**Product:** table-top toy excavator arm kit, worked by hand with water-filled syringes

**Who it is for**
- Schools and parents, for children who build it and then dig with it.
- Lessons on pressure, levers and linkages need all three at work in plain sight.

**What it must do**
- Move boom, stick and bucket separately, each from its own control.
- Swing boom and stick at least 50° each, and the bucket at least 90°.
- Touch the table at least 280 mm ahead of the base.
- Lift 30 g of dried chickpeas anywhere in its reach, and hold it hands-off.
- Work from a child's thumb: 25 N in use. A firm thumb on a stalled control gives 45 N, and nothing may break.

**Limits**
- Base no larger than 300 × 170 mm; arm and controls may overhang.
- No more than 400 g, filled.
- No electrics. Indoor use, with some spilt water.

**Must fit**
- Ordinary syringes with ISO 80369-7 nozzles, which schools can buy again.
- A leaking syringe must be changeable without breaking the structure.

**Building it**
- Glue, a screwdriver and a small spanner; no power tools.

**Volume and cost**
- 1,500 kits a year.
- Parts and bought items: €14 a kit or less.
- One-off tooling: €5,000 or less in all.

**Maker**
- A small school-kit firm with printers, a router, a laser cutter, saws and a packing bench. Local suppliers do moulding, sheet metal, turning, springs, rubber and fasteners.

## Design

## What 30 g at full stretch asks for

The joints need these torques:

- **Boom:** I allow 120 g for the varnished arm and its two syringes, centred 260 mm from the boom pivot: 0.31 N·m. The payload adds 0.29 N × 0.414 m = 0.12 N·m, so the boom needs about 0.43 N·m.
- **Stick:** with its bucket and load it needs about 0.15 N·m.
- **Bucket:** about 0.03 N·m.

A thumb gives 25 N. I allow 2.5 N of friction for each piston, so 20 N arrives at the working rod. The return stroke is suction, which can't exceed one atmosphere on the piston.

## Choices that the thumb decides

| Choice | Option | Result |
|---|---|---|
| Syringe | 9 mm bore | Suction 6.4 − 2.5 = 3.9 N; on a 35 mm lever 0.14 N·m, too little for the stick |
| | **5 ml, 12.45 mm bore** | 122 mm²: 12 − 2.5 = 9.5 N of suction, 0.33 N·m |
| | 10 ml | Equal pairs give no more push; more suction than is needed, and more weight |
| Boom | Straight | Ram lever falls to about 27 mm at the bottom: 20 × 0.027 − 0.27 (brake) = 0.27 N·m, too little |
| | **Kneed, 136° inside** | Lever stays above 40 mm |
| Bucket drive | Rod pinned to the bucket | Shortest lever about 17 mm, less slack, but no linkage to show |
| | **Rockers and link** | Shows a four-bar linkage; shortest lever 9 mm |
| Holding the boom | Seals alone | 5 N × 40.5 mm = 0.2 N·m: it sinks |
| | **Seals and a friction brake** | 0.47 N·m |

The bucket linkage is there for the lesson, and I pay for it in leverage.

## Stroke into angle

Filled to 6 ml, the boom circuit has 49 mm of stroke; the other two have 41 mm from 5 ml. Mean levers of 49, 41 and 23 mm turn this into 57°, 57° and 100°. Each axis stops when a piston meets its floor, the working one at one end and the control one at the other. No link strikes another.

| Axis | Needed | Available on the shortest lever |
|---|---|---|
| Boom | 0.43 N·m | 20 N × 40.5 mm − 0.27 = 0.54 N·m |
| Stick | 0.15 N·m | 9.5 N × 35 mm = 0.33 N·m |
| Bucket | 0.03 N·m | 9.5 N × 9 mm = 0.09 N·m |

## Links that nest

The stick plates stand 11 mm apart, the boom plates 18 mm and the bracket cheeks 25.6 mm. The stick has 0.5 mm free a side inside the boom. Rockers and bucket ears use the boom's spacing, so they straddle the stick with the same play.

Seven joints turn on 3 mm bamboo pins, in 3.2 mm holes where they run and 3.1 mm where they are glued. A stalled thumb puts 40 N on the boom rod's pin. Ignoring the rings beside the eye, that is 20 N × 7.9 mm / 2.65 mm³ = 60 MPa, about half of bamboo's strength. Sawn rod also costs far less than seven screws and nuts.

## A boom that stays up

The boom foot turns on an M3 screw. A nut clamped on board would change its grip as the board swells. Instead, a spring under the screw head draws one boom plate against one cheek through a cork washer. At 27 N/mm and 3.2 mm of compression it gives 87 N, hence 0.27 N·m. A change of 0.2 mm in thickness alters the force by only 6%.

The cork is glued to the boom plate, and that bond carries the brake's torque: 43 N over 104 mm² is 0.42 MPa. PVA over the whole face suits this; a self-adhesive backing could creep.

## Syringes that push and pull

A stalled thumb makes 45 N / 122 mm² = 3.7 bar, so I use Luer locks and not push-on nozzles. Each board is caught between the syringe's collar and the wings of its fitting, so a ram can pull as well as push.

The boom syringe's plate swivels between the cheeks on square tabs in 4.5 mm holes. The other two stand on fixed plates set square to their mean direction, and rock less than 3°. Their nozzles stand 19 mm above the tabs: with no friction taken off, 45 N × 19 mm on the narrower plate, 11 × 3 mm, is 52 MPa, too much for MDF. A glued second layer brings it to 13 MPa.

The syringe's own plunger ends in a thumb pad, and its rib is only 1.2 mm thick. The working plungers are therefore moulded with a 10.4 mm long eye for the pin.

## Pieces, and where the tooling money goes

The structure has 25 board shapes. Moulding them would need 25 cavities, which €5,000 can't buy, while a laser needs none. The one mould goes to the plunger, at 4,500 a year. Four-millimetre board would add about 80 g and break the mass limit.

| Pieces | Material | Process | What it asks of the shape |
|---|---|---|---|
| Base, box, bracket, arm and bucket (44 pieces) | 3 mm MDF | Laser | Flat outlines; slots 0.05 mm over the board |
| 4 long and 3 short pins | Bamboo | Sawn | Plain 3 mm rod, chamfered |
| 3 working plungers | PP | Moulded | Parting in the flat rib, 1° of draft |
| Pivot spring | Spring steel | Wound | Closed ends, 1.2 mm wire |
| Syringes, fittings, PVC tube, cork, screws, nuts, washers, varnish | – | Bought | Standard sizes |

## Base and hoses

Two 285 mm rails carry a 240 × 150 mm deck, with a cross member between them. The control box sits at the rear as counterweight. Its front wall takes the thumb's thrust and its rear wall guides the barrels. Small screws in slit tabs hold the base while its glue sets.

The rails reach 15 mm further at the front than at the rear. With both ends alike, the base would tip at an estimated 31 g at full reach, too close to the load, and a hand would have to steady it. With the load 307 mm beyond the front feet, the 15 mm gives 360 g × 15 mm / 307 mm = 18 g more, so the base tips at about 49 g. The varnish, on base and arm alike, moves this by under 2 g.

Three tubes, 3 mm inside and 5 mm outside, join the pairs. The boom's goes down through the deck, through the cross member and up a slot to its swivelling syringe. The stick's loops round the knee, and the bucket's passes over the stick's tail. Free loops take up the motion.

## Building and mending

1. Join cross member, rails and deck; add box and bracket.
2. Build the boom and let the cork's glue set. Hold the flange nut in the open foot and drive the screw until the spring is 9.5 mm long.
3. Add stick, bucket and rockers.
4. Lay and flush the tubes, then fit the control syringes and push them to their marks.
5. Screw on each working syringe with its piston on its floor, pump the rod out and pin it. The link goes on last.

The rods' pins get one drop of glue, so they can be pushed out to change a syringe. Control syringes unscrew and leave from the rear.

Bare MDF swells, so each glued part gets two thin coats of water-based varnish, sold for toys, before the next part is hung on it. The pin holes, the swivel's tabs, the brake's cork and the cheek under it stay bare. So do the two fixed syringe mounts round their holes: they have 0.4 mm free between collar and wings, and the syringe's rocking takes up to 0.3 mm of it. The board has about 0.27 m² of surface; at some 50 g/m² dry that is 14 g, 5 g of it on the arm. It thickens a board by about 0.1 mm, well within the links' play. A 50 ml pot and a brush go in the box; the model's 376 g counts the varnish, but its list of pieces doesn't yet.

## Against the brief

| Target | Verdict |
|---|---|
| Three separate controls; pressure, levers and linkage in sight | Met |
| 50°, 50°, 90° | Met: 57°, 57°, 100° |
| Table contact 280 mm ahead | Met: about 293 mm |
| Lift 30 g | Torque met on every axis. Missed with the boom up and the stick fully out: even with the bucket curled, its lip then stands at −45 + 12 + 54 − 10 = 11°, sloping down to its edge, and the chickpeas roll out; the bucket linkage must curl further. At full reach the base tips at an estimated 49 g; to be tested |
| Hold hands-off | Boom 0.47 against 0.43 N·m, stick 0.18 against 0.15, bucket 0.045 against 0.03; rests on assumed friction, to be tested |
| Stalled thumb, 45 N | Fixed mounts 13 MPa at most, boom rod's pin 60 MPa; the swivel's two square tabs take 45 N / 18 mm² = 2.5 MPa in shear, still to be checked against the board's strength; whole kit to be tested |
| Base 300 × 170 mm | Met: 285 × 150 mm |
| 400 g | 376 g by estimate: 360 g, 2 g for the rails' longer front and 14 g of varnish; to be weighed |
| No electrics | Met |
| Spilt water | Not yet met: the board is varnished, except where glue, pins, the rocking syringes, the swivel's tabs or the brake's cork bear, but before release a varnished kit must stand up to spilt water; swelling to be tested, the varnish's cost to be worked out |
| ISO 80369-7, replaceable syringes | Met; the moulded plunger moves over to a new syringe of the same pattern |
| Hand tools | Met: glue, screwdriver and spanner, with the varnish's brush supplied |
| €14 a kit, €5,000 tooling | Not costed; laser-cut board, bamboo pins and a single mould serve it, but bought items, laser time and the mould must be priced for 1,500 kits a year before release |

These weak spots stay open:

- The bucket linkage has an estimated 6 to 7° of slack; closer running holes would cut it, and are to be tried.
- The boom tube's loop is tight, at about 16 mm radius. If it kinks anywhere in the boom's swing, the deck's slot must grow to widen it.
- The lid's windows end just short of the 5 ml mark, which must be read at a slant until they are cut 1 mm further back. The boom's 6 ml mark is read through the box's open side.

design.py (build123d, millimetres) builds the pieces and their assembly, and ends with product, the parts list, where each made piece names the folder of its shop programs. Its other words: bodies: what moves as one, the first standing still; joins: how the copies of a body hold; joints: a tree, each at 0 in the pose drawn; stops: copies that meet at the end of a range; loops: pins that close a linkage; couples: gears, screws, belts and cables; cables: drawn only; order: each copy with the way it comes from, and how far; show: about six seconds of the product at work; digs: goes into the ground; carries: the load of its use; yearly: how many are made in a year; spec: the ratings, loads, sizes and flows of such a product; drives: what moves each axis; tools: tool points with their payload. Part 1 of 2:

FILE: design.py
"""Hydraulic excavator kit: laser-cut MDF, worked by three pairs of water-filled syringes."""
from math import acos, cos, degrees, pi, radians, sin, tan

from build123d import *


# ---- Board, tabs and pivots
T = 3
SLOT_PLAY, SLOT_END_PLAY = 0.05, 0.2  # across the board, set with a test comb for each batch; along the slot
SMALL_TAB, BIG_TAB, TAB_LEAD = 8, 18, 0.4
SLIT_W, SLIT_DEPTH, RAIL_SLIT_DEPTH = 1.5, 8, 12  # a screw in a slit holds the base's tabs home while their glue sets
SIDE_PLAY = 0.5  # between nested plates, a side
SHOULDER_PLAY = 0.3  # between a swivelling plate and its cheeks, a side
PIN_D, PIN_CHAMFER, LONG_PIN, SHORT_PIN = 3, 0.3, 30, 24
PIN_SEAT, PIN_BORE, SCREW_BORE = 3.1, 3.2, 3.2  # glued, running, on an M3 screw
TRUNNION_BORE = 4.5  # a square tab of the board turns in it
PLAIN_HOLE = 6

# ---- Base
DECK_L, DECK_W, DECK_TOP = 240, 150, 35
RAIL_L, RAIL_AHEAD, RAIL_GAP, RAIL_TAB_X = 285, 15, 134, 70  # the front reaches that much further than the rear, against tipping
RAIL_Y, RAIL_H = (RAIL_GAP + T) / 2, DECK_TOP - T
RAIL_NOSE_R, RAIL_FOOT_X, RAIL_CHIN_Z, RAIL_HOLE_X, RAIL_HOLE_D = 14, 126, 17, 116, 4
TUBE_HOLE_D, TUBE_HOLE_X = 10, -14
TUBE_SLOT_X, TUBE_SLOT_L, TUBE_UNDER_Z = 80, 48, 14  # way of the boom tube under the deck

# ---- Control box; its front wall holds the syringes by their Luer locks, and its rear wall guides their barrels
BOX_FRONT_X, BOX_GAP, BOX_W, BOX_H = -44, 62, 120, 32
BOX_REAR_X = BOX_FRONT_X - BOX_GAP - T
BOX_X = (BOX_FRONT_X + BOX_REAR_X) / 2
BOX_TAB_Y, LID_Z = 46, 26
WINDOW_L, WINDOW_W = 39, 8
CONTROL_PITCH, CONTROL_Z = 35, 12

# ---- Widths of the nested links, between their plates
STICK_GAP = 11
BOOM_GAP = STICK_GAP + 2 * (T + SIDE_PLAY)
CORK_T = 0.8  # a friction washer on the -y side of the boom's foot; as much is left free on the +y side, for thicker board
CHEEK_GAP = BOOM_GAP + 2 * (T + CORK_T)
BUCKET_GAP = 44

# ---- Bracket; x from the middle of the deck, z above the table
BOOM_PIVOT, BOOM_RAM_PIVOT = Vector(34, 60), Vector(86, 64)
CHEEK_X0, CHEEK_X1, CHEEK_TOP = 12, 110, 57
REAR_EAR_W, REAR_EAR_TOP, FRONT_EAR_W, FRONT_EAR_TOP, EAR_CORNER = 17, 67, 21, 72, 2
CHEEK_TAB_XS = (36, 86)
BAR_XS, BAR_W, BAR_H, BAR_TOP, BAR_LAP = (20, 102), 42, 13, 60, 5

# ---- Boom: lower leg upright, origin at its foot
BOOM_LOWER, BOOM_UPPER, BOOM_ANGLE, BOOM_END_R = 154, 147, 46, 10
KNEE_OUTSIDE, KNEE_INSIDE = (-11, 159), (15, 148)
LOWER_SPACERS, UPPER_SPACERS, LOWER_HOLE, UPPER_HOLE = (30, 98), (19, 95), 64, 57
BOOM_RAM_EYE = Vector(18, 127)
STICK_MOUNT_LUG = Vector(33, 13)  # along the upper leg, and above it
LUG_L, LUG_W, LUG_CORNER = 15, 11, 2
SPACER_DEPTH = 16
RING_D = 10  # two rings keep the boom's rod eye in the middle of its pin

# ---- Stick: x from its pivot to the bucket
STICK_L, STICK_ANGLE, STICK_DEPTH, STICK_TIP_D = 165, -57, 27, 17
TAIL_EYE, TAIL_R, TAIL_HEEL = Vector(-43, 3), 10, -14
STICK_SPACERS, ROCKER_ALONG = (18, 106), 134
BUCKET_MOUNT_LUG = Vector(27, 16)

# ---- Bucket: origin at the centre of its shell, y out through the back slat
BUCKET_ANGLE, SHELL_R, SLAT_TURN, SLATS = -45, 27, 48, 4
SIDE_R, SIDE_ARC_END, MOUTH_BACK_X, MOUTH_TIP, MOUTH_SAG, SIDE_CORNER = 31, -75, -13, (-29, -31), 5, 1
LIP_END_X, LIP_TAB_X, SLAT_TAB, BUCKET_HOLE = -27, -11, 7, (19, 1)
BUCKET_EYE, BUCKET_EYE_R, LINK_EYE, LINK_EYE_R = Vector(0, 42), 7, Vector(36, 30), 5
ROCKER_L, ROCKER_HUB_D, ROCKER_TIP_D, ROCKER_WAIST, ROCKER_BLEND = 31, 16, 13, 8, 8
LINK_L = 53
LINK_END, LINK_TAB_X, LINK_TAB, LINK_KNUCKLE_W = 5, 8, 4, 9  # at each end two knuckles join the link's plate to a pin

# ---- Syringe mounts
MOUNT_OFFSET, MOUNT_RING_R, MOUNT_NECK, MOUNT_TAB = 19, 10, STICK_GAP, 4
STICK_MOUNT_LEAN, BUCKET_MOUNT_LEAN = 3, -5  # each stands square to its ram's mean direction, so that the ram rocks under 3 degrees
MOUNT_HEEL = 22  # glued between the link's plates
DOUBLER_HEEL, DOUBLER_TOP, DOUBLER_NOTCH = 14, 1.2, 8  # a second layer behind each neck; its top edge keeps the fitting's wings from turning
BARREL_HOLE, FITTING_PLAY = 14, 0.3
ROCKING_LIFT, WING_PLAY = 0.3, 0.1  # from the board to a Luer collar, whose rim rocks on it, and to the fitting's wings

# ---- Syringe, 5 ml, rubber-tipped and graduated to 6; nozzle and collar are a male Luer lock to ISO 80369-7
BORE, BARREL_D, BARREL_L, SHOULDER_SLOPE = 12.45, 13.7, 65, 20
FLANGE_L, FLANGE_W, FLANGE_T = 24, 15, 1.5
NOZZLE_L, NOZZLE_TIP, NOZZLE_BORE, LUER_TAPER = 9.5, 4, 2, 0.06
COLLAR_D, COLLAR_L, LUER_THREAD, LUER_PITCH = 10.4, NOZZLE_L - 2.1, 7.8, 2.5
NOZZLE_ROOT = NOZZLE_TIP + LUER_TAPER * NOZZLE_L
FLOOR, RING_BORE, RING_H = 2.5, 11.9, 1  # the piston stops on the floor; the ring in the mouth guides the plunger
PISTON_L, PISTON_LIP, PISTON_WAIST = 7, 1.5, 11.6
STUD_D, STUD_L, STUD_NECK, STUD_HEAD, STUD_LEAD = 5, 4, 3.4, 1.8, 1.2  # snaps into the piston
PLUNGER_L, PAD_D, PAD_T = 78, 14, 1.2
RIB_W, RIB_END_W, RIB_T, RIB_NECK, RIB_RAMP = 10.8, 9, 1.2, 28, 5
PISTON_AREA = pi * BORE**2 / 4
ML = 1000 / PISTON_AREA  # mm of barrel
SCALE_ML, TICK_ML, TICK_W, TICK_DEPTH, TICK_ARCS = 6, 0.5, 0.4, 0.1, (70, 40)
# Each line is filled to a mark, so its control piston is on its floor while the working piston is still 6 mm or more from the ring
CHARGES = [ml * ML for ml in (6, 5, 5)]  # boom, stick, bucket

# ---- Working plunger: moulded with a rod eye, it takes the place of the syringe's own
ROD_L, ROD_WALL, ROD_TAPER_L, ROD_END_W, ROD_FILLET, DRAFT = 77.5, 1.6, 20, 7.4, 0.5, 1
ROD_EYE_D, ROD_EYE_L = 8, STICK_GAP - 2 * SHOULDER_PLAY

# ---- Fitting, a female Luer lock to ISO 80369-7 with wings and a hose barb; a board is caught between the wings and the collar
LUER_IN, LUER_DEPTH, HUB_D, WING_SPAN, WING_L, WING_T = 5.5, 7.5, 6.7, 13, 4.5, 1.5
LOCK_LUG_W, LOCK_LUG_T = 2.7, 1.2  # two lugs run in the collar's thread
STEM_D, BARB_D, BARB_TIP, BARB_L, BARB_CONE = 3.3, 4, 2.8, 8, 4.5
FITTING_MOUTH, WING_Z = LUER_IN - NOZZLE_L, -(COLLAR_L + ROCKING_LIFT + T + WING_PLAY)  # from the barrel's shoulder; tried on the board with each batch
STEM_Z = WING_Z - WING_L
BARB_END = STEM_Z - BARB_L
TUBE_BORE, TUBE_WALL, TUBE_SWELL = 3, 1, 1  # soft PVC
TUBE_GRIP = 0.15
TUBE_D = TUBE_BORE + 2 * TUBE_WALL
WATER_D = 1.8

# ---- Fasteners
TAB_SCREW = dict(d=2.2, length=6.5, head_d=4.2, head_h=1.8, point_d=0.4, point_l=1.8)  # ISO 7049
PIVOT_SCREW = dict(d=3, length=50, head_d=6, head_h=2.4, point_d=2.3, point_l=0.35)  # DIN 7985
NUT_FLATS, NUT_H, NUT_COLLAR, WASHER_D, WASHER_T = 5.5, 2.4, (2.6, 2.2, 1.6), 7, 0.5  # ISO 10511 and ISO 7089, M3
NUT_FLANGE_D, NUT_FLANGE_T = 8, 0.8  # DIN 6926, M3, inside the boom's foot

# ---- Boom brake: a spring under the pivot screw's head draws one boom plate against one cheek, so the board's thickness doesn't count
CORK_D, CORK_BORE, CORK_MU, WASHER_MU = 14, 8, 0.5, 0.15
SPRING_D, SPRING_WIRE, SPRING_COILS, SPRING_FREE, SPRING_FITTED, SHEAR_MODULUS = 7, 1.2, 4, 12.7, 9.5, 81500
SPRING_N = SHEAR_MODULUS * SPRING_WIRE**4 / (8 * (SPRING_D - SPRING_WIRE) ** 3 * SPRING_COILS) * (SPRING_FREE - SPRING_FITTED)
BRAKE_NMM = SPRING_N * (CORK_MU * (CORK_D + CORK_BORE) + WASHER_MU * (WASHER_D + SCREW_BORE)) / 4

# ---- Forces
PLUNGER_SPEED, THUMB_N, STALL_N, SUCTION_N, SEAL_N, PAYLOAD_G = 30, 25, 45, 12, 2.5, 30
PUSH_N, PULL_N = THUMB_N - 2 * SEAL_N, SUCTION_N - SEAL_N  # left at a working plunger
BARREL_GRAMS = 2.5


def polar(radius, angle):
    return Vector(radius * cos(radians(angle)), radius * sin(radians(angle)))


def turned(point, angle):
    return Vector(point).rotate(Axis.Z, angle)


def heading(a, b):
    return Vector(1, 0).get_signed_angle(b - a, Vector(0, 0, 1))


# ---- The linkage in the plane of the arm
KNEE = Vector(0, BOOM_LOWER)
BOOM_TIP = KNEE + polar(BOOM_UPPER, BOOM_ANGLE)
STICK_MOUNT_TAB = KNEE + turned(STICK_MOUNT_LUG, BOOM_ANGLE)
BOOM_SPACER_PLACES = [(Vector(0, s), 0) for s in LOWER_SPACERS] + [(KNEE + polar(s, BOOM_ANGLE), BOOM_ANGLE - 90) for s in UPPER_SPACERS]
SLAT_W = 2 * (SHELL_R - T / 2) * tan(radians(SLAT_TURN / 2)) - 2 * SLOT_PLAY
SLAT_PLACES = [(polar(SHELL_R, 90 - k * SLAT_TURN), -k * SLAT_TURN) for k in range(SLATS)]
LIP_ROOT = polar(SHELL_R / cos(radians(SLAT_TURN / 2)), 90 - (SLATS - 0.5) * SLAT_TURN)
LIP_TAB = Vector(LIP_TAB_X, LIP_ROOT.Y)

STICK_PIVOT = BOOM_PIVOT + BOOM_TIP
STICK_MOUNT_ANGLE, BUCKET_MOUNT_ANGLE = BOOM_ANGLE + 90 + STICK_MOUNT_LEAN, STICK_ANGLE + 90 + BUCKET_MOUNT_LEAN
STICK_RAM_PIVOT = BOOM_PIVOT + STICK_MOUNT_TAB + polar(MOUNT_OFFSET, STICK_MOUNT_ANGLE)
BUCKET_RAM_PIVOT = STICK_PIVOT + turned(BUCKET_MOUNT_LUG, STICK_ANGLE) + polar(MOUNT_OFFSET, BUCKET_MOUNT_ANGLE)
ROCKER_PIVOT = STICK_PIVOT + polar(ROCKER_ALONG, STICK_ANGLE)
BUCKET_PIVOT = STICK_PIVOT + polar(STICK_L, STICK_ANGLE)
BUCKET_CENTRE = BUCKET_PIVOT - turned(BUCKET_EYE, BUCKET_ANGLE)
BUCKET_LIP = BUCKET_CENTRE + turned((LIP_END_X, LIP_ROOT.Y), BUCKET_ANGLE)


def boom_pin(angle=0):
    return BOOM_PIVOT + turned(BOOM_RAM_EYE, angle)


def stick_pin(angle=0):
    return STICK_PIVOT + turned(TAIL_EYE, STICK_ANGLE + angle)


def link_foot(angle=0):
    return BUCKET_PIVOT + turned(LINK_EYE - BUCKET_EYE, BUCKET_ANGLE + angle)


def link_top(angle=0):
    foot = link_foot(angle)
    diagonal = (foot - ROCKER_PIVOT).length
    opening = degrees(acos((diagonal**2 + ROCKER_L**2 - LINK_L**2) / (2 * diagonal * ROCKER_L)))
    return ROCKER_PIVOT + polar(ROCKER_L, heading(ROCKER_PIVOT, foot) + opening)


RAM_PIVOTS, RAM_PINS = (BOOM_RAM_PIVOT, STICK_RAM_PIVOT, BUCKET_RAM_PIVOT), (boom_pin, stick_pin, link_top)
BOOM_RAM_PIN, STICK_RAM_PIN, LINK_TOP, LINK_FOOT = boom_pin(), stick_pin(), link_top(), link_foot()
ROCKER_ANGLE, LINK_ANGLE = heading(ROCKER_PIVOT, LINK_TOP), heading(LINK_TOP, LINK_FOOT)
RAM_ANGLES = [heading(pivot, pin()) for pivot, pin in zip(RAM_PIVOTS, RAM_PINS)]
BOOM_RAM_ANGLE = RAM_ANGLES[0]
RAM_LIFTS = (0, ROCKING_LIFT, ROCKING_LIFT)  # the boom's mount swivels, and its collar stands on it
SEATED = T / 2 + COLLAR_L  # from the middle of a board to the barrel's shoulder


def piston_out(k, angle=0):
    """How far a working piston stands off its floor."""
    return (RAM_PINS[k](angle) - RAM_PIVOTS[k]).length - SEATED - RAM_LIFTS[k] - FLOOR - ROD_L


def last_angle(k, step):
    """Where the working or the control piston of that axis meets its floor; no two links meet before."""
    angle = 0
    while 0 <= piston_out(k, angle + step) <= CHARGES[k]:
        angle += step
    return round(angle, 1)


def levers(k):
    """Stroke for a radian, at each degree of the range."""
    low, high = RANGES[k]
    return [abs(piston_out(k, angle + 0.5) - piston_out(k, angle - 0.5)) / radians(1) for angle in (low, *range(int(low), int(high)), high)]


RANGES = BOOM_RANGE, STICK_RANGE, BUCKET_RANGE = [(last_angle(k, -0.1), last_angle(k, 0.1)) for k in range(3)]  # 57, 57 and 100 degrees
WORKING_OUTS = [piston_out(k) for k in range(3)]
RAM_SEATS = [pivot + polar(SEATED + lift, angle) for pivot, lift, angle in zip(RAM_PIVOTS, RAM_LIFTS, RAM_ANGLES)]
RAM_PISTONS = [pin() - polar(ROD_L, angle) for pin, angle in zip(RAM_PINS, RAM_ANGLES)]
CONTROL_OUTS = [charge - out for charge, out in zip(CHARGES, WORKING_OUTS)]
CONTROL_YS = (-CONTROL_PITCH, 0, CONTROL_PITCH)  # boom, stick, bucket
CONTROL_SEAT = Vector(BOX_FRONT_X - SEATED, DECK_TOP + CONTROL_Z)
CONTROL_PISTONS = [CONTROL_SEAT - Vector(FLOOR + out, 0) for out in CONTROL_OUTS]
SYRINGE_PLACES = [(seat, angle, 0) for seat, angle in zip(RAM_SEATS, RAM_ANGLES)] + [(CONTROL_SEAT, 180, y) for y in CONTROL_YS]


# ---- Sketches that several pieces share
def belt(a, ra, b, rb):
    """Two circles and the straight flanks between them."""
    a, b = Vector(a), Vector(b)
    way, spread = heading(a, b), degrees(acos((ra - rb) / (b - a).length))
    with BuildSketch() as sketch:
        Polygon(a + polar(ra, way - spread), b + polar(rb, way - spread), b + polar(rb, way + spread), a + polar(ra, way + spread), align=None)
        for centre, radius in ((a, ra), (b, rb)):
            with Locations(centre):
                Circle(radius)
    return sketch.sketch


def slots(length, places):
    """Slots for tabs of that length, each at a (point, angle)."""
    with BuildSketch() as sketch:
        with Locations([Location(Vector(point), angle) for point, angle in places]):
            Rectangle(length + SLOT_END_PLAY, T + SLOT_PLAY)
    return sketch.sketch


def tabs(length, places):
    """Tabs with a lead-in, each from the middle of its root toward an angle."""
    half = length / 2
    with BuildSketch() as sketch:
        with Locations([Location(Vector(root), angle) for root, angle in places]):
            Polygon((0, -half), (T - TAB_LEAD, -half), (T, TAB_LEAD - half), (T, half - TAB_LEAD), (T - TAB_LEAD, half), (0, half), align=None)
    return sketch.sketch


def slits(places, depth=SLIT_DEPTH):
    """The screw slit in each of those tabs."""
    with BuildSketch() as sketch:
        with Locations([Location(Vector(root) + polar(T, angle), angle) for root, angle in places]):
            Rectangle(depth, SLIT_W, align=(Align.MAX, Align.CENTER))
    return sketch.sketch


def both_sides(width, x=0):
    """Places of a tab on each side of a cross plate."""
    return [((x, side * width / 2), side * 90) for side in (-1, 1)]


def tabbed(depth, gap, tab):
    """A cross plate between two side plates, with a shouldered tab through each."""
    with BuildSketch() as sketch:
        Rectangle(depth, gap)
        add(tabs(tab, both_sides(gap)))
    return sketch.sketch


def swivel(depth, gap):
    """A cross plate with a square trunnion at each side."""
    with BuildSketch() as sketch:
        Rectangle(depth, gap - 2 * SHOULDER_PLAY)
        Rectangle(T, gap)
        add(tabs(T, both_sides(gap)))
    return sketch.sketch


def fitting_hole():
    """For a fitting's hub, with a notch along x for each of its lugs."""
    with BuildSketch() as sketch:
        Circle((HUB_D + FITTING_PLAY) / 2)
        Rectangle(LUER_THREAD + FITTING_PLAY, LOCK_LUG_W + FITTING_PLAY)
    return sketch.sketch


def ring_on_neck(length):
    """The upper part of a syringe mount. Origin at the nozzle."""
    with BuildSketch() as sketch:
        Rectangle(length, MOUNT_NECK, align=(Align.MAX, Align.CENTER))
        Circle(MOUNT_RING_R)
        fillet([v for v in sketch.vertices() if -MOUNT_RING_R < v.X < 0], T)
    return sketch.sketch


def keyhole(gap):
    """A cross plate that stands up from its link and holds a syringe clear of it. Origin at the nozzle."""
    with BuildSketch() as sketch:
        with Locations((LUG_W / 2 - MOUNT_OFFSET, 0)):
            Rectangle(LUG_W / 2 + MOUNT_HEEL, gap, align=(Align.MAX, Align.CENTER))
        add(tabs(MOUNT_TAB, both_sides(gap, -MOUNT_OFFSET)))
        add(ring_on_neck(MOUNT_OFFSET))
        add(fitting_hole(), mode=Mode.SUBTRACT)
    return sketch.sketch


def box_wall(hole):
    """A wall of the control box, with a hole for each syringe."""
    feet = [((x, 0), -90) for x in (-BOX_TAB_Y, BOX_TAB_Y)]
    with BuildSketch() as sketch:
        Rectangle(BOX_W, BOX_H, align=(Align.CENTER, Align.MIN))
        add(tabs(BIG_TAB, feet))
        add(slots(BIG_TAB, [((x, LID_Z), 0) for x in (-BOX_TAB_Y, BOX_TAB_Y)]), mode=Mode.SUBTRACT)
        with Locations([(y, CONTROL_Z) for y in CONTROL_YS]):
            add(hole, rotation=90, mode=Mode.SUBTRACT)
    return sketch.sketch


# ---- Base
def make_deck():
    with BuildPart() as deck:
        with BuildSketch():
            Rectangle(DECK_L, DECK_W)
            rails = [((x, y), 0) for x in (-RAIL_TAB_X, RAIL_TAB_X) for y in (-RAIL_Y, RAIL_Y)]
            walls = [((x, y), 90) for x in (BOX_REAR_X, BOX_FRONT_X) for y in (-BOX_TAB_Y, BOX_TAB_Y)]
            cheeks = [((x, side * (CHEEK_GAP + T) / 2), 0) for x in CHEEK_TAB_XS for side in (-1, 1)]
            add(slots(BIG_TAB, [*rails, *walls, *cheeks, ((0, 0), 90)]), mode=Mode.SUBTRACT)
            with Locations((TUBE_HOLE_X, 0)):
                Circle(TUBE_HOLE_D / 2, mode=Mode.SUBTRACT)
            with Locations((TUBE_SLOT_X, 0)):
                SlotOverall(TUBE_SLOT_L, TUBE_HOLE_D, mode=Mode.SUBTRACT)
        extrude(amount=T / 2, both=True)
    return deck.part


def make_rail():
    rear, front = (RAIL_L - RAIL_AHEAD) / 2, (RAIL_L + RAIL_AHEAD) / 2
    deck_tabs = [((x, RAIL_H), 90) for x in (-RAIL_TAB_X, RAIL_TAB_X)]
    with BuildPart() as rail:
        with BuildSketch() as outline:
            Polygon((RAIL_FOOT_X + RAIL_AHEAD, 0), (front, RAIL_CHIN_Z), (front, DECK_TOP), (-rear, DECK_TOP), (-rear, RAIL_CHIN_Z), (-RAIL_FOOT_X, 0), align=None)
            fillet(outline.vertices().group_by(Axis.Y)[-1], RAIL_NOSE_R)
            with Locations((0, RAIL_H + T / 2)):
                Rectangle(DECK_L + 2 * SHOULDER_PLAY, T, mode=Mode.SUBTRACT)
            add(tabs(BIG_TAB, deck_tabs))
            add(slits(deck_tabs, RAIL_SLIT_DEPTH), mode=Mode.SUBTRACT)
            add(slots(BIG_TAB, [((0, RAIL_H / 2), 90)]), mode=Mode.SUBTRACT)
            with Locations((-RAIL_HOLE_X, RAIL_H / 2), (RAIL_HOLE_X, RAIL_H / 2)):
                Circle(RAIL_HOLE_D / 2, mode=Mode.SUBTRACT)
        extrude(amount=T / 2, both=True)
    return rail.part


def make_cross_member():
    with BuildPart() as member:
        with BuildSketch():
            add(tabbed(RAIL_H, RAIL_GAP, BIG_TAB))  # as deep as the rails
            add(tabs(BIG_TAB, [((RAIL_H / 2, 0), 0)]))
            add(slits(both_sides(RAIL_GAP)), mode=Mode.SUBTRACT)
            with Locations((TUBE_UNDER_Z - RAIL_H / 2, 0)):
                Circle(TUBE_HOLE_D / 2, mode=Mode.SUBTRACT)
        extrude(amount=T / 2, both=True)
    return member.part


def make_front_wall():
    with BuildPart() as wall:
        extrude(box_wall(fitting_hole()), amount=T / 2, both=True)
    return wall.part


def make_rear_wall():
    with BuildSketch() as hole:
        Circle(BARREL_HOLE / 2)
    with BuildPart() as wall:
        extrude(box_wall(hole.sketch), amount=T / 2, both=True)
    return wall.part


def make_lid():
    wall_tabs = [((x, y), angle) for x, angle in ((-BOX_GAP / 2, 180), (BOX_GAP / 2, 0)) for y in (-BOX_TAB_Y, BOX_TAB_Y)]
    with BuildPart() as lid:
        with BuildSketch():
            Rectangle(BOX_GAP, BOX_W)
            add(tabs(BIG_TAB, wall_tabs))
            with Locations([(0, y) for y in CONTROL_YS]):
                Rectangle(WINDOW_L, WINDOW_W, mode=Mode.SUBTRACT)
        extrude(amount=T / 2, both=True)
    return lid.part


def make_cheek():
    upward, feet = (Align.CENTER, Align.MIN), [((x, DECK_TOP), -90) for x in CHEEK_TAB_XS]
    with BuildPart() as cheek:
        with BuildSketch() as outline:
            with Locations(((CHEEK_X0 + CHEEK_X1) / 2, DECK_TOP)):
                Rectangle(CHEEK_X1 - CHEEK_X0, CHEEK_TOP - DECK_TOP, align=upward)
            for pivot, width, top in ((BOOM_PIVOT, REAR_EAR_W, REAR_EAR_TOP), (BOOM_RAM_PIVOT, FRONT_EAR_W, FRONT_EAR_TOP)):
                with Locations((pivot.X, CHEEK_TOP)):
                    Rectangle(width, top - CHEEK_TOP, align=upward)
            fillet([v for v in outline.vertices() if v.Y > BAR_TOP], EAR_CORNER)
            add(tabs(BIG_TAB, feet))
            with Locations([(x, CHEEK_TOP - BAR_LAP) for x in BAR_XS]):
                Rectangle(T + SLOT_PLAY, BAR_LAP, align=upward, mode=Mode.SUBTRACT)
            with Locations(BOOM_PIVOT):
                Circle(SCREW_BORE / 2, mode=Mode.SUBTRACT)
            with Locations(BOOM_RAM_PIVOT):
                Circle(TRUNNION_BORE / 2, mode=Mode.SUBTRACT)
        extrude(amount=T / 2, both=True)
    return cheek.part


def make_cheek_bar():
    with BuildPart() as bar:
        with BuildSketch():
            Rectangle(BAR_W, BAR_H, align=(Align.CENTER, Align.MAX))
            with Locations([(side * (CHEEK_GAP + T) / 2, CHEEK_TOP - BAR_LAP - BAR_TOP) for side in (-1, 1)]):
                Rectangle(T + SLOT_PLAY, BAR_H, align=(Align.CENTER, Align.MAX), mode=Mode.SUBTRACT)
        extrude(amount=T / 2, both=True)
    return bar.part


# ---- Arm
def make_boom_plate():
    across = polar(BOOM_END_R, BOOM_ANGLE + 90)
    with BuildPart() as plate:
        with BuildSketch():
            Polygon((BOOM_END_R, 0), KNEE_INSIDE, BOOM_TIP - across, BOOM_TIP + across, KNEE_OUTSIDE, (-BOOM_END_R, 0), align=None)
            with Locations((0, 0), BOOM_TIP):
                Circle(BOOM_END_R)
            with Locations(Location(BOOM_RAM_EYE, 90), Location(STICK_MOUNT_TAB, BOOM_ANGLE)):
                RectangleRounded(LUG_L, LUG_W, LUG_CORNER)
            add(slots(SMALL_TAB, BOOM_SPACER_PLACES), mode=Mode.SUBTRACT)
            with Locations((0, LOWER_HOLE), KNEE + polar(UPPER_HOLE, BOOM_ANGLE)):
                Circle(PLAIN_HOLE / 2, mode=Mode.SUBTRACT)
            Circle(SCREW_BORE / 2, mode=Mode.SUBTRACT)
            with Locations(BOOM_TIP, BOOM_RAM_EYE):
                Circle(PIN_SEAT / 2, mode=Mode.SUBTRACT)
            add(slots(MOUNT_TAB, [(STICK_MOUNT_TAB, STICK_MOUNT_ANGLE)]), mode=Mode.SUBTRACT)
        extrude(amount=T / 2, both=True)
    return plate.part


def make_boom_spacer():
    with BuildPart() as spacer:
        extrude(tabbed(SPACER_DEPTH, BOOM_GAP, SMALL_TAB), amount=T / 2, both=True)
    return spacer.part


def make_spacer_ring():
    with BuildPart() as ring:
        Cylinder(RING_D / 2, T)
        Hole(PIN_BORE / 2)
    return ring.part


def make_stick_plate():
    heel, tip = Vector(TAIL_HEEL, -STICK_DEPTH / 2), STICK_TIP_D / 2
    flank = heading(TAIL_EYE, heel) - degrees(acos(TAIL_R / (heel - TAIL_EYE).length))
    with BuildPart() as plate:
        with BuildSketch():
            Polygon(heel, (STICK_L, -tip), (STICK_L, tip), (BUCKET_MOUNT_LUG.X, STICK_DEPTH / 2), TAIL_EYE + Vector(0, TAIL_R), TAIL_EYE + polar(TAIL_R, flank), align=None)
            with Locations(TAIL_EYE):
                Circle(TAIL_R)
            with Locations((STICK_L, 0)):
                Circle(tip)
            with Locations(BUCKET_MOUNT_LUG):
                RectangleRounded(LUG_L, LUG_W, LUG_CORNER)
            add(slots(SMALL_TAB, [((s, 0), 90) for s in STICK_SPACERS]), mode=Mode.SUBTRACT)
            with Locations((0, 0), (ROCKER_ALONG, 0), (STICK_L, 0)):
                Circle(PIN_BORE / 2, mode=Mode.SUBTRACT)
            with Locations(TAIL_EYE):
                Circle(PIN_SEAT / 2, mode=Mode.SUBTRACT)
            add(slots(MOUNT_TAB, [(BUCKET_MOUNT_LUG, 90 + BUCKET_MOUNT_LEAN)]), mode=Mode.SUBTRACT)
        extrude(amount=T / 2, both=True)
    return plate.part


def make_stick_spacer():
    with BuildPart() as spacer:
        extrude(tabbed(SPACER_DEPTH, STICK_GAP, SMALL_TAB), amount=T / 2, both=True)
    return spacer.part


def make_boom_syringe_mount():
    # Swivels between the cheeks with the fitting through its middle
    with BuildPart() as mount:
        with BuildSketch():
            add(swivel(2 * MOUNT_RING_R, CHEEK_GAP))
            add(fitting_hole(), mode=Mode.SUBTRACT)
        extrude(amount=T / 2, both=True)
    return mount.part


def make_stick_syringe_mount():
    with BuildPart() as mount:
        extrude(keyhole(BOOM_GAP), amount=T / 2, both=True)
    return mount.part


def make_bucket_syringe_mount():
    with BuildPart() as mount:
        extrude(keyhole(STICK_GAP), amount=T / 2, both=True)
    return mount.part


def make_mount_doubler():
    with BuildPart() as doubler:
        with BuildSketch():
            add(ring_on_neck(MOUNT_OFFSET + DOUBLER_HEEL))
            Circle(DOUBLER_NOTCH / 2, mode=Mode.SUBTRACT)
            with Locations((-DOUBLER_TOP, 0)):
                Rectangle(2 * MOUNT_RING_R, 2 * MOUNT_RING_R, align=(Align.MIN, Align.CENTER), mode=Mode.SUBTRACT)
        extrude(amount=T / 2, both=True)
    return doubler.part


def make_rocker():
    with BuildPart() as rocker:
        with BuildSketch() as outline:
            Circle(ROCKER_HUB_D / 2)
            Rectangle(ROCKER_L, ROCKER_WAIST, align=(Align.MIN, Align.CENTER))
            with Locations((ROCKER_L, 0)):
                Circle(ROCKER_TIP_D / 2)
            fillet([v for v in outline.vertices() if 0 < v.X < ROCKER_L], ROCKER_BLEND)
            with Locations((0, 0), (ROCKER_L, 0)):
                Circle(PIN_SEAT / 2, mode=Mode.SUBTRACT)
        extrude(amount=T / 2, both=True)
    return rocker.part


def make_link():
    with BuildPart() as link:
        with BuildSketch():
            with Locations((LINK_L / 2, 0)):
                Rectangle(LINK_L - 2 * LINK_END, STICK_GAP)
            add(tabs(LINK_TAB, both_sides(STICK_GAP, LINK_TAB_X) + both_sides(STICK_GAP, LINK_L - LINK_TAB_X)))
        extrude(amount=T / 2, both=True)
    return link.part


def make_link_knuckle():
    with BuildPart() as knuckle:
        with BuildSketch():
            with Locations((LINK_TAB_X / 2, 0)):
                SlotCenterToCenter(LINK_TAB_X, LINK_KNUCKLE_W)
            Circle(PIN_BORE / 2, mode=Mode.SUBTRACT)
            add(slots(LINK_TAB, [((LINK_TAB_X, 0), 0)]), mode=Mode.SUBTRACT)
        extrude(amount=T / 2, both=True)
    return knuckle.part


# ---- Bucket
def make_bucket_side():
    back, bend = Vector(MOUTH_BACK_X, SIDE_R), polar(SIDE_R, SIDE_ARC_END)
    with BuildPart() as side:
        with BuildSketch() as outline:
            with BuildLine():
                Line(back, (0, SIDE_R))
                belly = CenterArc((0, 0), SIDE_R, 90, SIDE_ARC_END - 90)
                TangentArc(bend, MOUTH_TIP, tangent=belly % 1)
                SagittaArc(MOUTH_TIP, back, -MOUTH_SAG)
            make_face()
            fillet(outline.vertices().sort_by(Axis.X)[:2], SIDE_CORNER)
            add(slots(SLAT_TAB, [*SLAT_PLACES, (LIP_TAB, 0)]), mode=Mode.SUBTRACT)
            with Locations(BUCKET_HOLE):
                Circle(PLAIN_HOLE / 2, mode=Mode.SUBTRACT)
        extrude(amount=T / 2, both=True)
    return side.part


def make_bucket_slat():
    with BuildPart() as slat:
        extrude(tabbed(SLAT_W, BUCKET_GAP, SLAT_TAB), amount=T / 2, both=True)
    return slat.part


def make_bucket_back():
    with BuildPart() as back:
        with BuildSketch():
            add(tabbed(SLAT_W, BUCKET_GAP, SLAT_TAB))
            add(slots(SMALL_TAB, [((0, side * (BOOM_GAP + T) / 2), 0) for side in (-1, 1)]), mode=Mode.SUBTRACT)
        extrude(amount=T / 2, both=True)
    return back.part


def make_bucket_lip():
    root = LIP_ROOT.X - T / 2 * tan(radians(SLAT_TURN / 2))
    with BuildPart() as lip:
        with BuildSketch():
            with Locations(((root + LIP_END_X) / 2 - LIP_TAB_X, 0)):
                Rectangle(root - LIP_END_X, BUCKET_GAP)
            add(tabs(SLAT_TAB, both_sides(BUCKET_GAP)))
        extrude(amount=T / 2, both=True)
    return lip.part


def make_bucket_ear():
    seat = SHELL_R + T / 2
    heel, toe = Vector(-SLAT_W / 2, seat), Vector(SLAT_W / 2 + T, seat)
    flank = heading(BUCKET_EYE, heel) - degrees(acos(BUCKET_EYE_R / (heel - BUCKET_EYE).length))
    chin = heading(LINK_EYE, toe) + degrees(acos(LINK_EYE_R / (toe - LINK_EYE).length))
    with BuildPart() as ear:
        with BuildSketch():
            add(belt(BUCKET_EYE, BUCKET_EYE_R, LINK_EYE, LINK_EYE_R))
            Polygon(heel, toe, LINK_EYE + polar(LINK_EYE_R, chin), LINK_EYE, BUCKET_EYE, BUCKET_EYE + polar(BUCKET_EYE_R, flank), align=None)
            add(tabs(SMALL_TAB, [((0, seat), -90)]))
            with Locations(BUCKET_EYE, LINK_EYE):
                Circle(PIN_SEAT / 2, mode=Mode.SUBTRACT)
        extrude(amount=T / 2, both=True)
    return ear.part


# ---- Pins
def make_long_pin():
    with BuildPart() as pin:
        Cylinder(PIN_D / 2, LONG_PIN)
        chamfer(pin.edges().filter_by(GeomType.CIRCLE), PIN_CHAMFER)
    return pin.part


def make_short_pin():
    with BuildPart() as pin:
        Cylinder(PIN_D / 2, SHORT_PIN)
        chamfer(pin.edges().filter_by(GeomType.CIRCLE), PIN_CHAMFER)
    return pin.part


# ---- Plunger and spring
ON_Z = (Align.CENTER, Align.CENTER, Align.MIN)


def stud():
    """Half the section of a plunger's stud, from its tip to the back of the piston."""
    tip = PISTON_L - STUD_L
    return [(0, tip), (STUD_NECK / 2, tip), (STUD_D / 2, tip + STUD_LEAD), (STUD_D / 2, tip + STUD_HEAD), (STUD_NECK / 2, tip + STUD_HEAD), (STUD_NECK / 2, PISTON_L)]


def make_working_plunger():
    """Origin at its piston's front face. The mould opens along the eye, which lies in y."""
    radius, stud_root, upward = PISTON_WAIST / 2, PISTON_L + ROD_WALL / 2, (Align.CENTER, Align.MIN)
    with BuildPart() as plunger:
        with BuildSketch(Plane.XZ):  # the disc behind the piston, and the rib along the pull
            with Locations((0, PISTON_L)):
                Rectangle(BORE, ROD_WALL, align=upward)
                Rectangle(ROD_WALL, ROD_L - PISTON_L, align=upward)
        extrude(amount=BORE / 2, both=True, taper=DRAFT)
        with BuildSketch(Plane.XZ):  # the rib in the parting
            with Locations((0, stud_root)):
                Rectangle(BORE, ROD_L - stud_root, align=upward)
        extrude(amount=ROD_WALL / 2, both=True)
        roots = plunger.edges().filter_by_position(Axis.Z, stud_root + ROD_FILLET, ROD_L - ROD_FILLET)
        fillet(roots.filter_by_position(Axis.X, -radius, radius).filter_by_position(Axis.Y, -radius, radius), ROD_FILLET)
        with BuildSketch(Plane.XZ):
            Polygon((0, 0), (radius, 0), (radius, ROD_L - ROD_TAPER_L), (ROD_END_W / 2, ROD_L), (0, ROD_L), align=None)
        revolve(axis=Axis.Z, mode=Mode.INTERSECT)
        with BuildSketch(Plane.XZ):
            Polygon(*stud()[:-1], (STUD_NECK / 2, stud_root), (0, stud_root), align=None)
        revolve(axis=Axis.Z)
        with BuildSketch(Plane.XZ):
            with Locations((0, ROD_L)):
                Circle(ROD_EYE_D / 2)
        extrude(amount=ROD_EYE_L / 2, both=True, taper=DRAFT)
        with Locations(Plane.XZ * Pos(0, ROD_L)):
            Hole(PIN_BORE / 2)
        chamfer([edge for edge in plunger.edges().filter_by(GeomType.CIRCLE) if abs(edge.radius - PIN_BORE / 2) < 0.01], PIN_CHAMFER)
    return plunger.part


def make_pivot_spring():
    with BuildPart() as spring:
        Cylinder(SPRING_D / 2, SPRING_FITTED, align=ON_Z)
        Hole(SPRING_D / 2 - SPRING_WIRE)
    return spring.part


# ---- Bought parts
def make_barrel():
    """Origin at the shoulder; the nozzle points to -z, and the scale faces -y."""
    mouth, shoulder = BARREL_L + FLANGE_T, (BARREL_D - COLLAR_D) / 2 * tan(radians(SHOULDER_SLOPE))
    with BuildPart() as barrel:
        with BuildSketch(Plane.XZ):
            Polygon(
                (NOZZLE_BORE / 2, -NOZZLE_L), (NOZZLE_TIP / 2, -NOZZLE_L), (NOZZLE_ROOT / 2, 0),
                (LUER_THREAD / 2, 0), (LUER_THREAD / 2, -COLLAR_L), (COLLAR_D / 2, -COLLAR_L), (COLLAR_D / 2, 0), (BARREL_D / 2, shoulder),
                (BARREL_D / 2, mouth), (RING_BORE / 2, mouth), (RING_BORE / 2, mouth - RING_H),
                (BORE / 2, mouth - RING_H), (BORE / 2, FLOOR), (COLLAR_D / 2, FLOOR), (NOZZLE_BORE / 2, FLOOR / 2), align=None)
        revolve(axis=Axis.Z)
        with BuildSketch(Plane.XY.offset(BARREL_L)):
            SlotOverall(FLANGE_L, FLANGE_W)
            Circle(BARREL_D / 2, mode=Mode.SUBTRACT)
        extrude(amount=FLANGE_T)
        for first, arc in enumerate(TICK_ARCS):  # whole and half millilitres
            with BuildSketch(Plane.XZ.rotated((0, 0, -90 - arc / 2))):
                with Locations([(BARREL_D / 2, FLOOR + k * TICK_ML * ML) for k in range(first, round(SCALE_ML / TICK_ML) + 1, 2)]):
                    Rectangle(2 * TICK_DEPTH, TICK_W)
            revolve(axis=Axis.Z, revolution_arc=arc, mode=Mode.SUBTRACT)
    return barrel.part


def make_piston():
    """Rubber, with two lips. Origin at its front face."""
    with BuildPart() as piston:
        with BuildSketch(Plane.XZ):
            Polygon(
                (0, 0), (BORE / 2, 0), (BORE / 2, PISTON_LIP), (PISTON_WAIST / 2, PISTON_LIP + 0.5), (PISTON_WAIST / 2, PISTON_L - PISTON_LIP - 0.5),
                (BORE / 2, PISTON_L - PISTON_LIP), (BORE / 2, PISTON_L), *reversed(stud()), align=None)
        revolve(axis=Axis.Z)
    return piston.part


def make_control_plunger():
    """Origin at its piston's front face."""
    pad, neck = PLUNGER_L - PAD_T, PLUNGER_L - RIB_NECK
    half = [(RIB_W / 2, PISTON_L), (RIB_W / 2, neck - RIB_RAMP), (RIB_END_W / 2, neck), (RIB_END_W / 2, pad)]
    with BuildPart() as plunger:
        for plane in (Plane.XZ, Plane.YZ):
            with BuildSketch(plane):
                Polygon(*half, *[(-x, z) for x, z in reversed(half)], align=None)
            extrude(amount=RIB_T / 2, both=True)
        for diameter, z, height in ((PISTON_WAIST, PISTON_L, RIB_T), (PAD_D, pad, PAD_T)):
            with Locations((0, 0, z)):
                Cylinder(diameter / 2, height, align=ON_Z)
        with BuildSketch(Plane.XZ):
            Polygon(*stud(), (0, PISTON_L), align=None)
        revolve(axis=Axis.Z)
    return plunger.part


def make_luer_fitting():
    """Screwed home; origin at its barrel's shoulder, lugs along x and wings along y."""
    mouth, bottom, crest = (NOZZLE_TIP + LUER_TAPER * LUER_IN) / 2, FITTING_MOUTH - LUER_DEPTH, BARB_END + BARB_CONE
    with BuildPart() as fitting:
        with BuildSketch(Plane.XZ):
            Polygon(
                (0, BARB_END), (BARB_TIP / 2, BARB_END), (BARB_D / 2, crest), (STEM_D / 2, crest), (STEM_D / 2, STEM_Z),
                (HUB_D / 2, STEM_Z), (HUB_D / 2, FITTING_MOUTH), (0, FITTING_MOUTH), align=None)
        revolve(axis=Axis.Z)
        with BuildSketch(Plane.XY.offset(FITTING_MOUTH)):
            Circle(LUER_THREAD / 2)
            Rectangle(COLLAR_D, LOCK_LUG_W, mode=Mode.INTERSECT)
        extrude(amount=-LOCK_LUG_T)
        with Locations((0, 0, STEM_Z)):
            Box(WING_T, WING_SPAN, WING_L, align=ON_Z)
        with BuildSketch(Plane.XZ):
            Polygon(
                (0, BARB_END), (NOZZLE_BORE / 2, BARB_END), (NOZZLE_BORE / 2, bottom), (mouth - LUER_TAPER * LUER_DEPTH / 2, bottom),
                (mouth, FITTING_MOUTH), (0, FITTING_MOUTH), align=None)
        revolve(axis=Axis.Z, mode=Mode.SUBTRACT)
    return fitting.part


def make_tube_end():
    """The end of a tube, pushed over a barb. Origin as the fitting's."""
    crest, free = BARB_END + BARB_CONE, TUBE_BORE / 2
    inside = [(free, STEM_Z), (free, crest + TUBE_SWELL), (BARB_D / 2 - TUBE_GRIP, crest), (free, BARB_END + TUBE_SWELL), (free, BARB_END - TUBE_SWELL)]
    with BuildPart() as end:
        with BuildSketch(Plane.XZ):
            Polygon(*inside, *[(r + TUBE_WALL, z) for r, z in reversed(inside)], align=None)
        revolve(axis=Axis.Z)
    return end.part


def pan_screw(d, length, head_d, head_h, point_d, point_l):
    """Origin under the head; the shank points to -z."""
    with BuildPart() as screw:
        with BuildSketch(Plane.XZ):
            with BuildLine():
                Polyline((head_d * 0.3, head_h), (0, head_h), (0, -length), (point_d / 2, -length), (d / 2, point_l - length), (d / 2, 0), (head_d / 2, 0), (head_d / 2, head_h * 0.45))
                TangentArc((head_d / 2, head_h * 0.45), (head_d * 0.3, head_h), tangent=(0, 1))
            make_face()
        revolve(axis=Axis.Z)
        with BuildSketch(Plane.XY.offset(head_h)):
            Rectangle(head_d * 0.5, d * 0.2)
            Rectangle(d * 0.2, head_d * 0.5)
        extrude(amount=-head_h * 0.6, mode=Mode.SUBTRACT)
    return screw.part


def make_tab_screw():
    return pan_screw(**TAB_SCREW)


def make_pivot_screw():
    return pan_screw(**PIVOT_SCREW)


def make_lock_nut():
    with BuildPart() as nut:
        with BuildSketch():
            RegularPolygon(NUT_FLATS / 2, 6, major_radius=False)
        extrude(amount=NUT_H)
        with Locations((0, 0, NUT_H)):
            Cone(*NUT_COLLAR, align=ON_Z)
        Hole(PIVOT_SCREW["d"] / 2)
    return nut.part


def make_flange_nut():
    with BuildPart() as nut:
        Cylinder(NUT_FLANGE_D / 2, NUT_FLANGE_T, align=ON_Z)
        with Locations((0, 0, NUT_FLANGE_T)):
            add(make_lock_nut())
        Hole(PIVOT_SCREW["d"] / 2)
    return nut.part


def make_washer():
    with BuildPart() as washer:
        Cylinder(WASHER_D / 2, WASHER_T, align=ON_Z)
        Hole(SCREW_BORE / 2)
    return washer.part


def make_thrust_washer():
    with BuildPart() as washer:
        Cylinder(CORK_D / 2, CORK_T, align=ON_Z)
        Hole(CORK_BORE / 2)
    return washer.part


# ---- Places; a point of the arm's plane is (x, z)
def at(point, y=0):
    return (point.X, y, point.Y)


def way(angle):
    return at(polar(1, angle))


def upright(point, angle=0, y=0):
    """A side plate or a pin: its x points along angle, its z to -y."""
    return Plane(at(point, y), way(angle), (0, -1, 0)).location


def pair(point, angle, gap):
    return [upright(point, angle, side * (gap + T) / 2) for side in (-1, 1)]


def crosswise(point, angle, y=0):
    """A cross plate: its x points along angle, its y across the arm."""
    return Plane(at(point, y), way(angle), way(angle + 90)).location


def along(point, angle, y=0, roll=0):
    """A syringe part: its z points along angle."""
    return crosswise(point, angle - 90, y) * Rot(0, 0, roll)


def standing(x, z):
    return Plane((x, 0, z), (0, 1, 0), (1, 0, 0)).location


def facing(point, direction):
    return Plane(point, z_dir=direction).location

TAB_SCREWS = [  # where each head bears, and the way it faces
    *[((0, side * (RAIL_Y + T / 2), RAIL_H / 2), (0, side, 0)) for side in (-1, 1)],
    *[((x, y, DECK_TOP), (0, 0, 1)) for x in (-RAIL_TAB_X, RAIL_TAB_X) for y in (-RAIL_Y, RAIL_Y)],
]
CHEEK_FACE = CHEEK_GAP / 2 + T
SPRING_YS = (-CHEEK_FACE - WASHER_T, -CHEEK_FACE - WASHER_T - SPRING_FITTED)
FIXED_MOUNTS = ((STICK_RAM_PIVOT, STICK_MOUNT_ANGLE), (BUCKET_RAM_PIVOT, BUCKET_MOUNT_ANGLE))

if __name__ == "__main__":
    rail, cheek, cheek_bar = make_rail(), make_cheek(), make_cheek_bar()
    boom_plate, boom_spacer, stick_plate, stick_spacer = make_boom_plate(), make_boom_spacer(), make_stick_plate(), make_stick_spacer()
    bucket_side, bucket_slat, bucket_ear, rocker = make_bucket_side(), make_bucket_slat(), make_bucket_ear(), make_rocker()
    spacer_ring, long_pin, tab_screw, washer = make_spacer_ring(), make_long_pin(), make_tab_screw(), make_washer()
    link_knuckle, short_pin, mount_doubler = make_link_knuckle(), make_short_pin(), make_mount_doubler()
    luer_fitting, tube_end = make_luer_fitting(), make_tube_end()
    barrel, piston, working_plunger, control_plunger = make_barrel(), make_piston(), make_working_plunger(), make_control_plunger()
    slats = [crosswise(BUCKET_CENTRE + turned(point, BUCKET_ANGLE), BUCKET_ANGLE + angle) for point, angle in [*SLAT_PLACES, (LIP_TAB, 0)]]
    assembly = Compound(children=[
        Pos(0, 0, DECK_TOP - T / 2) * make_deck(),  # Deck-1
        *[place * rail for place in pair(Vector(), 0, RAIL_GAP)],  # Rail
        crosswise(Vector(0, RAIL_H / 2), 90) * make_cross_member(),  # Cross member-1
        standing(BOX_FRONT_X, DECK_TOP) * make_front_wall(),  # Front wall-1
        standing(BOX_REAR_X, DECK_TOP) * make_rear_wall(),  # Rear wall-1
        Pos(BOX_X, 0, DECK_TOP + LID_Z) * make_lid(),  # Lid-1
        *[place * cheek for place in pair(Vector(), 0, CHEEK_GAP)],  # Cheek
        *[standing(x, BAR_TOP) * cheek_bar for x in BAR_XS],  # Cheek bar
        *[facing(*place) * tab_screw for place in TAB_SCREWS],  # Tab screw
        upright(BOOM_PIVOT, 0, SPRING_YS[1] - WASHER_T) * make_pivot_screw(),  # Pivot screw-1
        *[upright(BOOM_PIVOT, 0, y) * washer for y in (-CHEEK_FACE, SPRING_YS[1], CHEEK_FACE + WASHER_T)],  # Washer
        upright(BOOM_PIVOT, 0, SPRING_YS[0]) * make_pivot_spring(),  # Pivot spring-1
        upright(BOOM_PIVOT, 0, CORK_T - CHEEK_GAP / 2) * make_thrust_washer(),  # Thrust washer-1
        facing(at(BOOM_PIVOT, -BOOM_GAP / 2), (0, 1, 0)) * make_flange_nut(),  # Flange nut-1
        facing(at(BOOM_PIVOT, CHEEK_FACE + WASHER_T), (0, 1, 0)) * make_lock_nut(),  # Lock nut-1
        *[place * boom_plate for place in pair(BOOM_PIVOT, 0, BOOM_GAP)],  # Boom plate
        *[crosswise(BOOM_PIVOT + point, angle) * boom_spacer for point, angle in BOOM_SPACER_PLACES],  # Boom spacer
        *[place * spacer_ring for place in pair(BOOM_RAM_PIN, 0, BOOM_GAP - 2 * T)],  # Spacer ring
        *[place * stick_plate for place in pair(STICK_PIVOT, STICK_ANGLE, STICK_GAP)],  # Stick plate
        *[crosswise(STICK_PIVOT + polar(s, STICK_ANGLE), STICK_ANGLE + 90) * stick_spacer for s in STICK_SPACERS],  # Stick spacer
        *[place * bucket_side for place in pair(BUCKET_CENTRE, BUCKET_ANGLE, BUCKET_GAP)],  # Bucket side
        slats[0] * make_bucket_back(),  # Bucket back-1
        *[place * bucket_slat for place in slats[1:-1]],  # Bucket slat
        slats[-1] * make_bucket_lip(),  # Bucket lip-1
        *[place * bucket_ear for place in pair(BUCKET_CENTRE, BUCKET_ANGLE, BOOM_GAP)],  # Bucket ear
        *[place * rocker for place in pair(ROCKER_PIVOT, ROCKER_ANGLE, BOOM_GAP)],  # Rocker
        crosswise(LINK_TOP, LINK_ANGLE) * make_link(),  # Link-1
        *[place * link_knuckle for place in pair(LINK_TOP, LINK_ANGLE, STICK_GAP) + pair(LINK_FOOT, LINK_ANGLE + 180, STICK_GAP)],  # Link knuckle
        *[upright(point) * long_pin for point in (BOOM_RAM_PIN, STICK_PIVOT, ROCKER_PIVOT, BUCKET_PIVOT)],  # Long pin
        *[upright(point) * short_pin for point in (STICK_RAM_PIN, LINK_TOP, LINK_FOOT)],  # Short pin
        crosswise(BOOM_RAM_PIVOT, BOOM_RAM_ANGLE + 90) * make_boom_syringe_mount(),  # Boom syringe mount-1
        crosswise(STICK_RAM_PIVOT, STICK_MOUNT_ANGLE) * make_stick_syringe_mount(),  # Stick syringe mount-1
        crosswise(BUCKET_RAM_PIVOT, BUCKET_MOUNT_ANGLE) * make_bucket_syringe_mount(),  # Bucket syringe mount-1
        *[crosswise(pivot + polar(T, angle + 90), angle) * mount_doubler for pivot, angle in FIXED_MOUNTS],  # Mount doubler
        *[along(point, angle) * barrel for point, angle in zip(RAM_SEATS, RAM_ANGLES)],  # Working barrel
        *[along(point, angle) * piston for point, angle in zip(RAM_PISTONS, RAM_ANGLES)],  # Working piston
        *[along(point, angle) * working_plunger for point, angle in zip(RAM_PISTONS, RAM_ANGLES)],  # Working plunger
        *[along(CONTROL_SEAT, 180, y, 90) * barrel for y in CONTROL_YS],  # Control barrel
        *[along(point, 180, y) * piston for point, y in zip(CONTROL_PISTONS, CONTROL_YS)],  # Control piston
        *[along(point, 180, y) * control_plunger for point, y in zip(CONTROL_PISTONS, CONTROL_YS)],  # Control plunger
        *[along(*place) * luer_fitting for place in SYRINGE_PLACES],  # Luer fitting
        *[along(*place) * tube_end for place in SYRINGE_PLACES],  # Tube end
    ])

# ---- The product
BOARD_PIECES = [
    "Deck", "Rail", "Cross member", "Front wall", "Rear wall", "Lid", "Cheek", "Cheek bar", "Boom plate", "Boom spacer", "Spacer ring", "Stick plate", "Stick spacer",
    "Boom syringe mount", "Stick syringe mount", "Bucket syringe mount", "Mount doubler", "Rocker", "Link", "Link knuckle",
    "Bucket side", "Bucket back", "Bucket slat", "Bucket lip", "Bucket ear",
]
WORKING_SYRINGE = "barrel and piston of a 5 ml Luer lock syringe, graduated to 6 ml, as hydraulic cylinder"
CONTROL_SYRINGE = "syringe 5 ml Luer lock, graduated to 6 ml"
AXES = ("boom", "stick", "bucket")
PITCH = (0, -1, 0)
NEAR, FAR, UP = (0, -1, 0), (0, 1, 0), (0, 0, 1)


def filled(outs):
    return round(BARREL_GRAMS + PISTON_AREA * sum(outs) / len(outs) / 1000, 1)


def copies(name, count):
    return [f"{name}-{k + 1}" for k in range(count)]


def hinge(name, on, moves, point, **more):
    return {"name": name, "type": "hinge", "on": on, "moves": moves, "at": at(point), "axis": PITCH, **more}


def put(names, direction, travel):
    return {"put": names if isinstance(names, list) else [names], "from": direction, "travel": travel}


def screws(first, last):
    return [put(f"Tab screw-{k}", TAB_SCREWS[k - 1][1], 10) for k in range(first, last + 1)]


def syringe(kind, k):
    return [f"{kind} {part}-{k}" for part in ("barrel", "piston", "plunger")]


def hose(k, *onward):
    """A fitting is pushed into its tube, and goes through its board from behind."""
    back = SYRINGE_PLACES[k - 1][1] + 180
    return [
        {"group": f"hose {k}", "steps": [{"put": [f"Luer fitting-{k}"]}, put(f"Tube end-{k}", way(back), 10)]},
        {"put": [f"@hose {k}"], "path": [at(polar(FITTING_MOUTH - WING_Z + 1, back)), *onward]},
    ]


def ram(k, side):
    """A working syringe takes its plunger, comes in from the side, and is screwed onto its fitting."""
    barrel, piston, plunger = syringe("Working", k)
    angle = RAM_ANGLES[k - 1]
    return [
        {"group": f"ram {k}", "steps": [{"put": [barrel, piston]}, put(plunger, way(angle), 30)]},
        {"put": [f"@ram {k}"], "path": [at(polar(LUER_IN + 1, angle)), at(polar(40, angle + side * 90))]},
    ]


TUBE_WAYS = [  # (body, point, direction) between the two nozzles
    [
        ["frame", (-6, -37, 62), (0.6, 0.25, 0.8)],
        ["frame", (-1, -17, 73), (-0.25, 1, -0.15)],
        ["frame", (TUBE_HOLE_X, 0, DECK_TOP - T / 2), (0.1, 0.05, -1)],
        ["frame", (0, 0, TUBE_UNDER_Z), (1, 0, -0.35)],
        ["frame", (44, 0, 8), (1, 0, 0.1)],
    ], [
        ["frame", (1, 21, 45), (0.7, 0.7, 0)],
        ["frame", (68, 52, 55), (0.9, 0.3, 0.4)],
        ["boom", (104, 50, 112), (0, -0.4, 0.9)],
        ["boom", (60, 22, 165), (-0.85, -0.15, 0.5)],
        ["boom", (15, 12, 208), (-0.35, -0.3, 0.9)],
    ], [
        ["frame", (10, 39, 61), (0.85, 0.1, 0.5)],
        ["boom", (70, 37, 140), (0.25, -0.1, 1)],
        ["boom", (67, 20, 250), (-0.05, -0.05, 1)],
        ["stick", (126, 13, 361), (1, -0.1, -0.1)],
    ],
]


def tube(k):
    """From the control fitting to the working fitting."""
    start = ["frame", at(CONTROL_SEAT + Vector(TUBE_SWELL - BARB_END, 0), CONTROL_YS[k]), (1, 0, 0)]
    return [start, *TUBE_WAYS[k], [f"{AXES[k]} barrel", at(RAM_SEATS[k] - polar(TUBE_SWELL - BARB_END, RAM_ANGLES[k])), way(RAM_ANGLES[k])]]


def water(k):
    """The column in that tube, from piston to piston."""
    return [[f"{AXES[k]} control", at(CONTROL_PISTONS[k], CONTROL_YS[k]), (1, 0, 0)], *tube(k), [f"{AXES[k]} plunger", at(RAM_PISTONS[k]), way(RAM_ANGLES[k])]]


SHELL = ["Bucket back-1", *copies("Bucket slat", SLATS - 1), "Bucket lip-1"]
BARRELS = copies("Working barrel", 3) + copies("Control barrel", 3)
WALLS, KNUCKLES = ["Front wall-1", "Rear wall-1"], copies("Link knuckle", 4)
COLLAR_THREAD = [{"male": False, "d": LUER_THREAD, "pitch": LUER_PITCH, "from": (0, 0, -COLLAR_L), "to": (0, 0, 0)}]
WATER_BAR = round(10 * THUMB_N / PISTON_AREA, 1)

product = {
    "name": "Hydraulic syringe excavator kit",
    "yearly": 1500,
    "pieces": {
        **{name: {"folder": name.lower().replace(" ", "_"), "material": "MDF", "finish": "MDF"} for name in BOARD_PIECES},
        "Long pin": {"folder": "long_pin", "material": "bamboo", "finish": "bamboo"},
        "Short pin": {"folder": "short_pin", "material": "bamboo", "finish": "bamboo"},
        "Working plunger": {"folder": "working_plunger", "material": "PP", "finish": "white plastic"},
        "Pivot spring": {"folder": "pivot_spring", "material": "spring steel", "finish": "steel"},
        "Tab screw": {"bought": "TAPPING 2.2x6.5", "finish": "blackened steel"},
        "Pivot screw": {
            "bought": "DIN 7985 pan head screw M3 x 50", "material": "steel", "finish": "zinc steel", "grams": 2.6,
            "threads": [{"male": True, "d": PIVOT_SCREW["d"], "pitch": 0.5, "from": (0, 0, 0), "to": (0, 0, -PIVOT_SCREW["length"])}]},
        "Lock nut": {"bought": "ISO10511 M3"},
        "Flange nut": {
            "bought": "DIN 6926 flanged nyloc lock nut M3", "material": "steel", "finish": "zinc steel", "grams": 0.7,
            "threads": [{"male": False, "d": PIVOT_SCREW["d"], "pitch": 0.5, "from": (0, 0, 0), "to": (0, 0, NUT_FLANGE_T + NUT_H)}]},
        "Washer": {"bought": "ISO7089 M3"},
        "Thrust washer": {"bought": "plain cork friction washer 8 x 14 x 0.8", "material": "cork", "finish": "cork", "grams": 0.05},
        "Luer fitting": {"bought": "female Luer lock fitting with wings and barb for 3 mm tube", "material": "PP", "finish": "clear", "grams": 0.5},
        "Tube end": {"bought": "soft PVC tube 3 x 5", "material": "TPE", "finish": "clear", "grams": 0.1},
        "Working barrel": {"bought": WORKING_SYRINGE, "material": "PP", "finish": "clear", "grams": filled(WORKING_OUTS), "threads": COLLAR_THREAD},
        "Working piston": {"bought": WORKING_SYRINGE, "material": "rubber", "finish": "black rubber", "grams": 0.8},
        "Control barrel": {"bought": CONTROL_SYRINGE, "material": "PP", "finish": "clear", "grams": filled(CONTROL_OUTS), "threads": COLLAR_THREAD},
        "Control piston": {"bought": CONTROL_SYRINGE, "material": "rubber", "finish": "black rubber", "grams": 0.8},
        "Control plunger": {"bought": CONTROL_SYRINGE, "material": "PP", "finish": "white plastic", "grams": 1.9},
    },
    "bodies": {
        "frame": ["Deck-1"],
        "boom": [*copies("Boom plate", 2), *copies("Boom spacer", 4), *copies("Spacer ring", 2), "Thrust washer-1", "Stick syringe mount-1", "Mount doubler-1", "Long pin-1", "Long pin-2"],
        "stick": [*copies("Stick plate", 2), *copies("Stick spacer", 2), "Bucket syringe mount-1", "Mount doubler-2", "Short pin-1"],
        "bucket": [*copies("Bucket side", 2), *SHELL, *copies("Bucket ear", 2), "Long pin-4", "Short pin-3"],
        "rocker": [*copies("Rocker", 2), "Long pin-3", "Short pin-2"],
        "link": ["Link-1", *KNUCKLES],
        "boom mount": ["Boom syringe mount-1"],
        **{f"{axis} barrel": [f"Working barrel-{k}", f"Luer fitting-{k}", f"Tube end-{k}"] for k, axis in enumerate(AXES, 1)},
        **{f"{axis} plunger": syringe("Working", k)[1:] for k, axis in enumerate(AXES, 1)},
        **{f"{axis} control": syringe("Control", k)[1:] for k, axis in enumerate(AXES, 1)},
    },
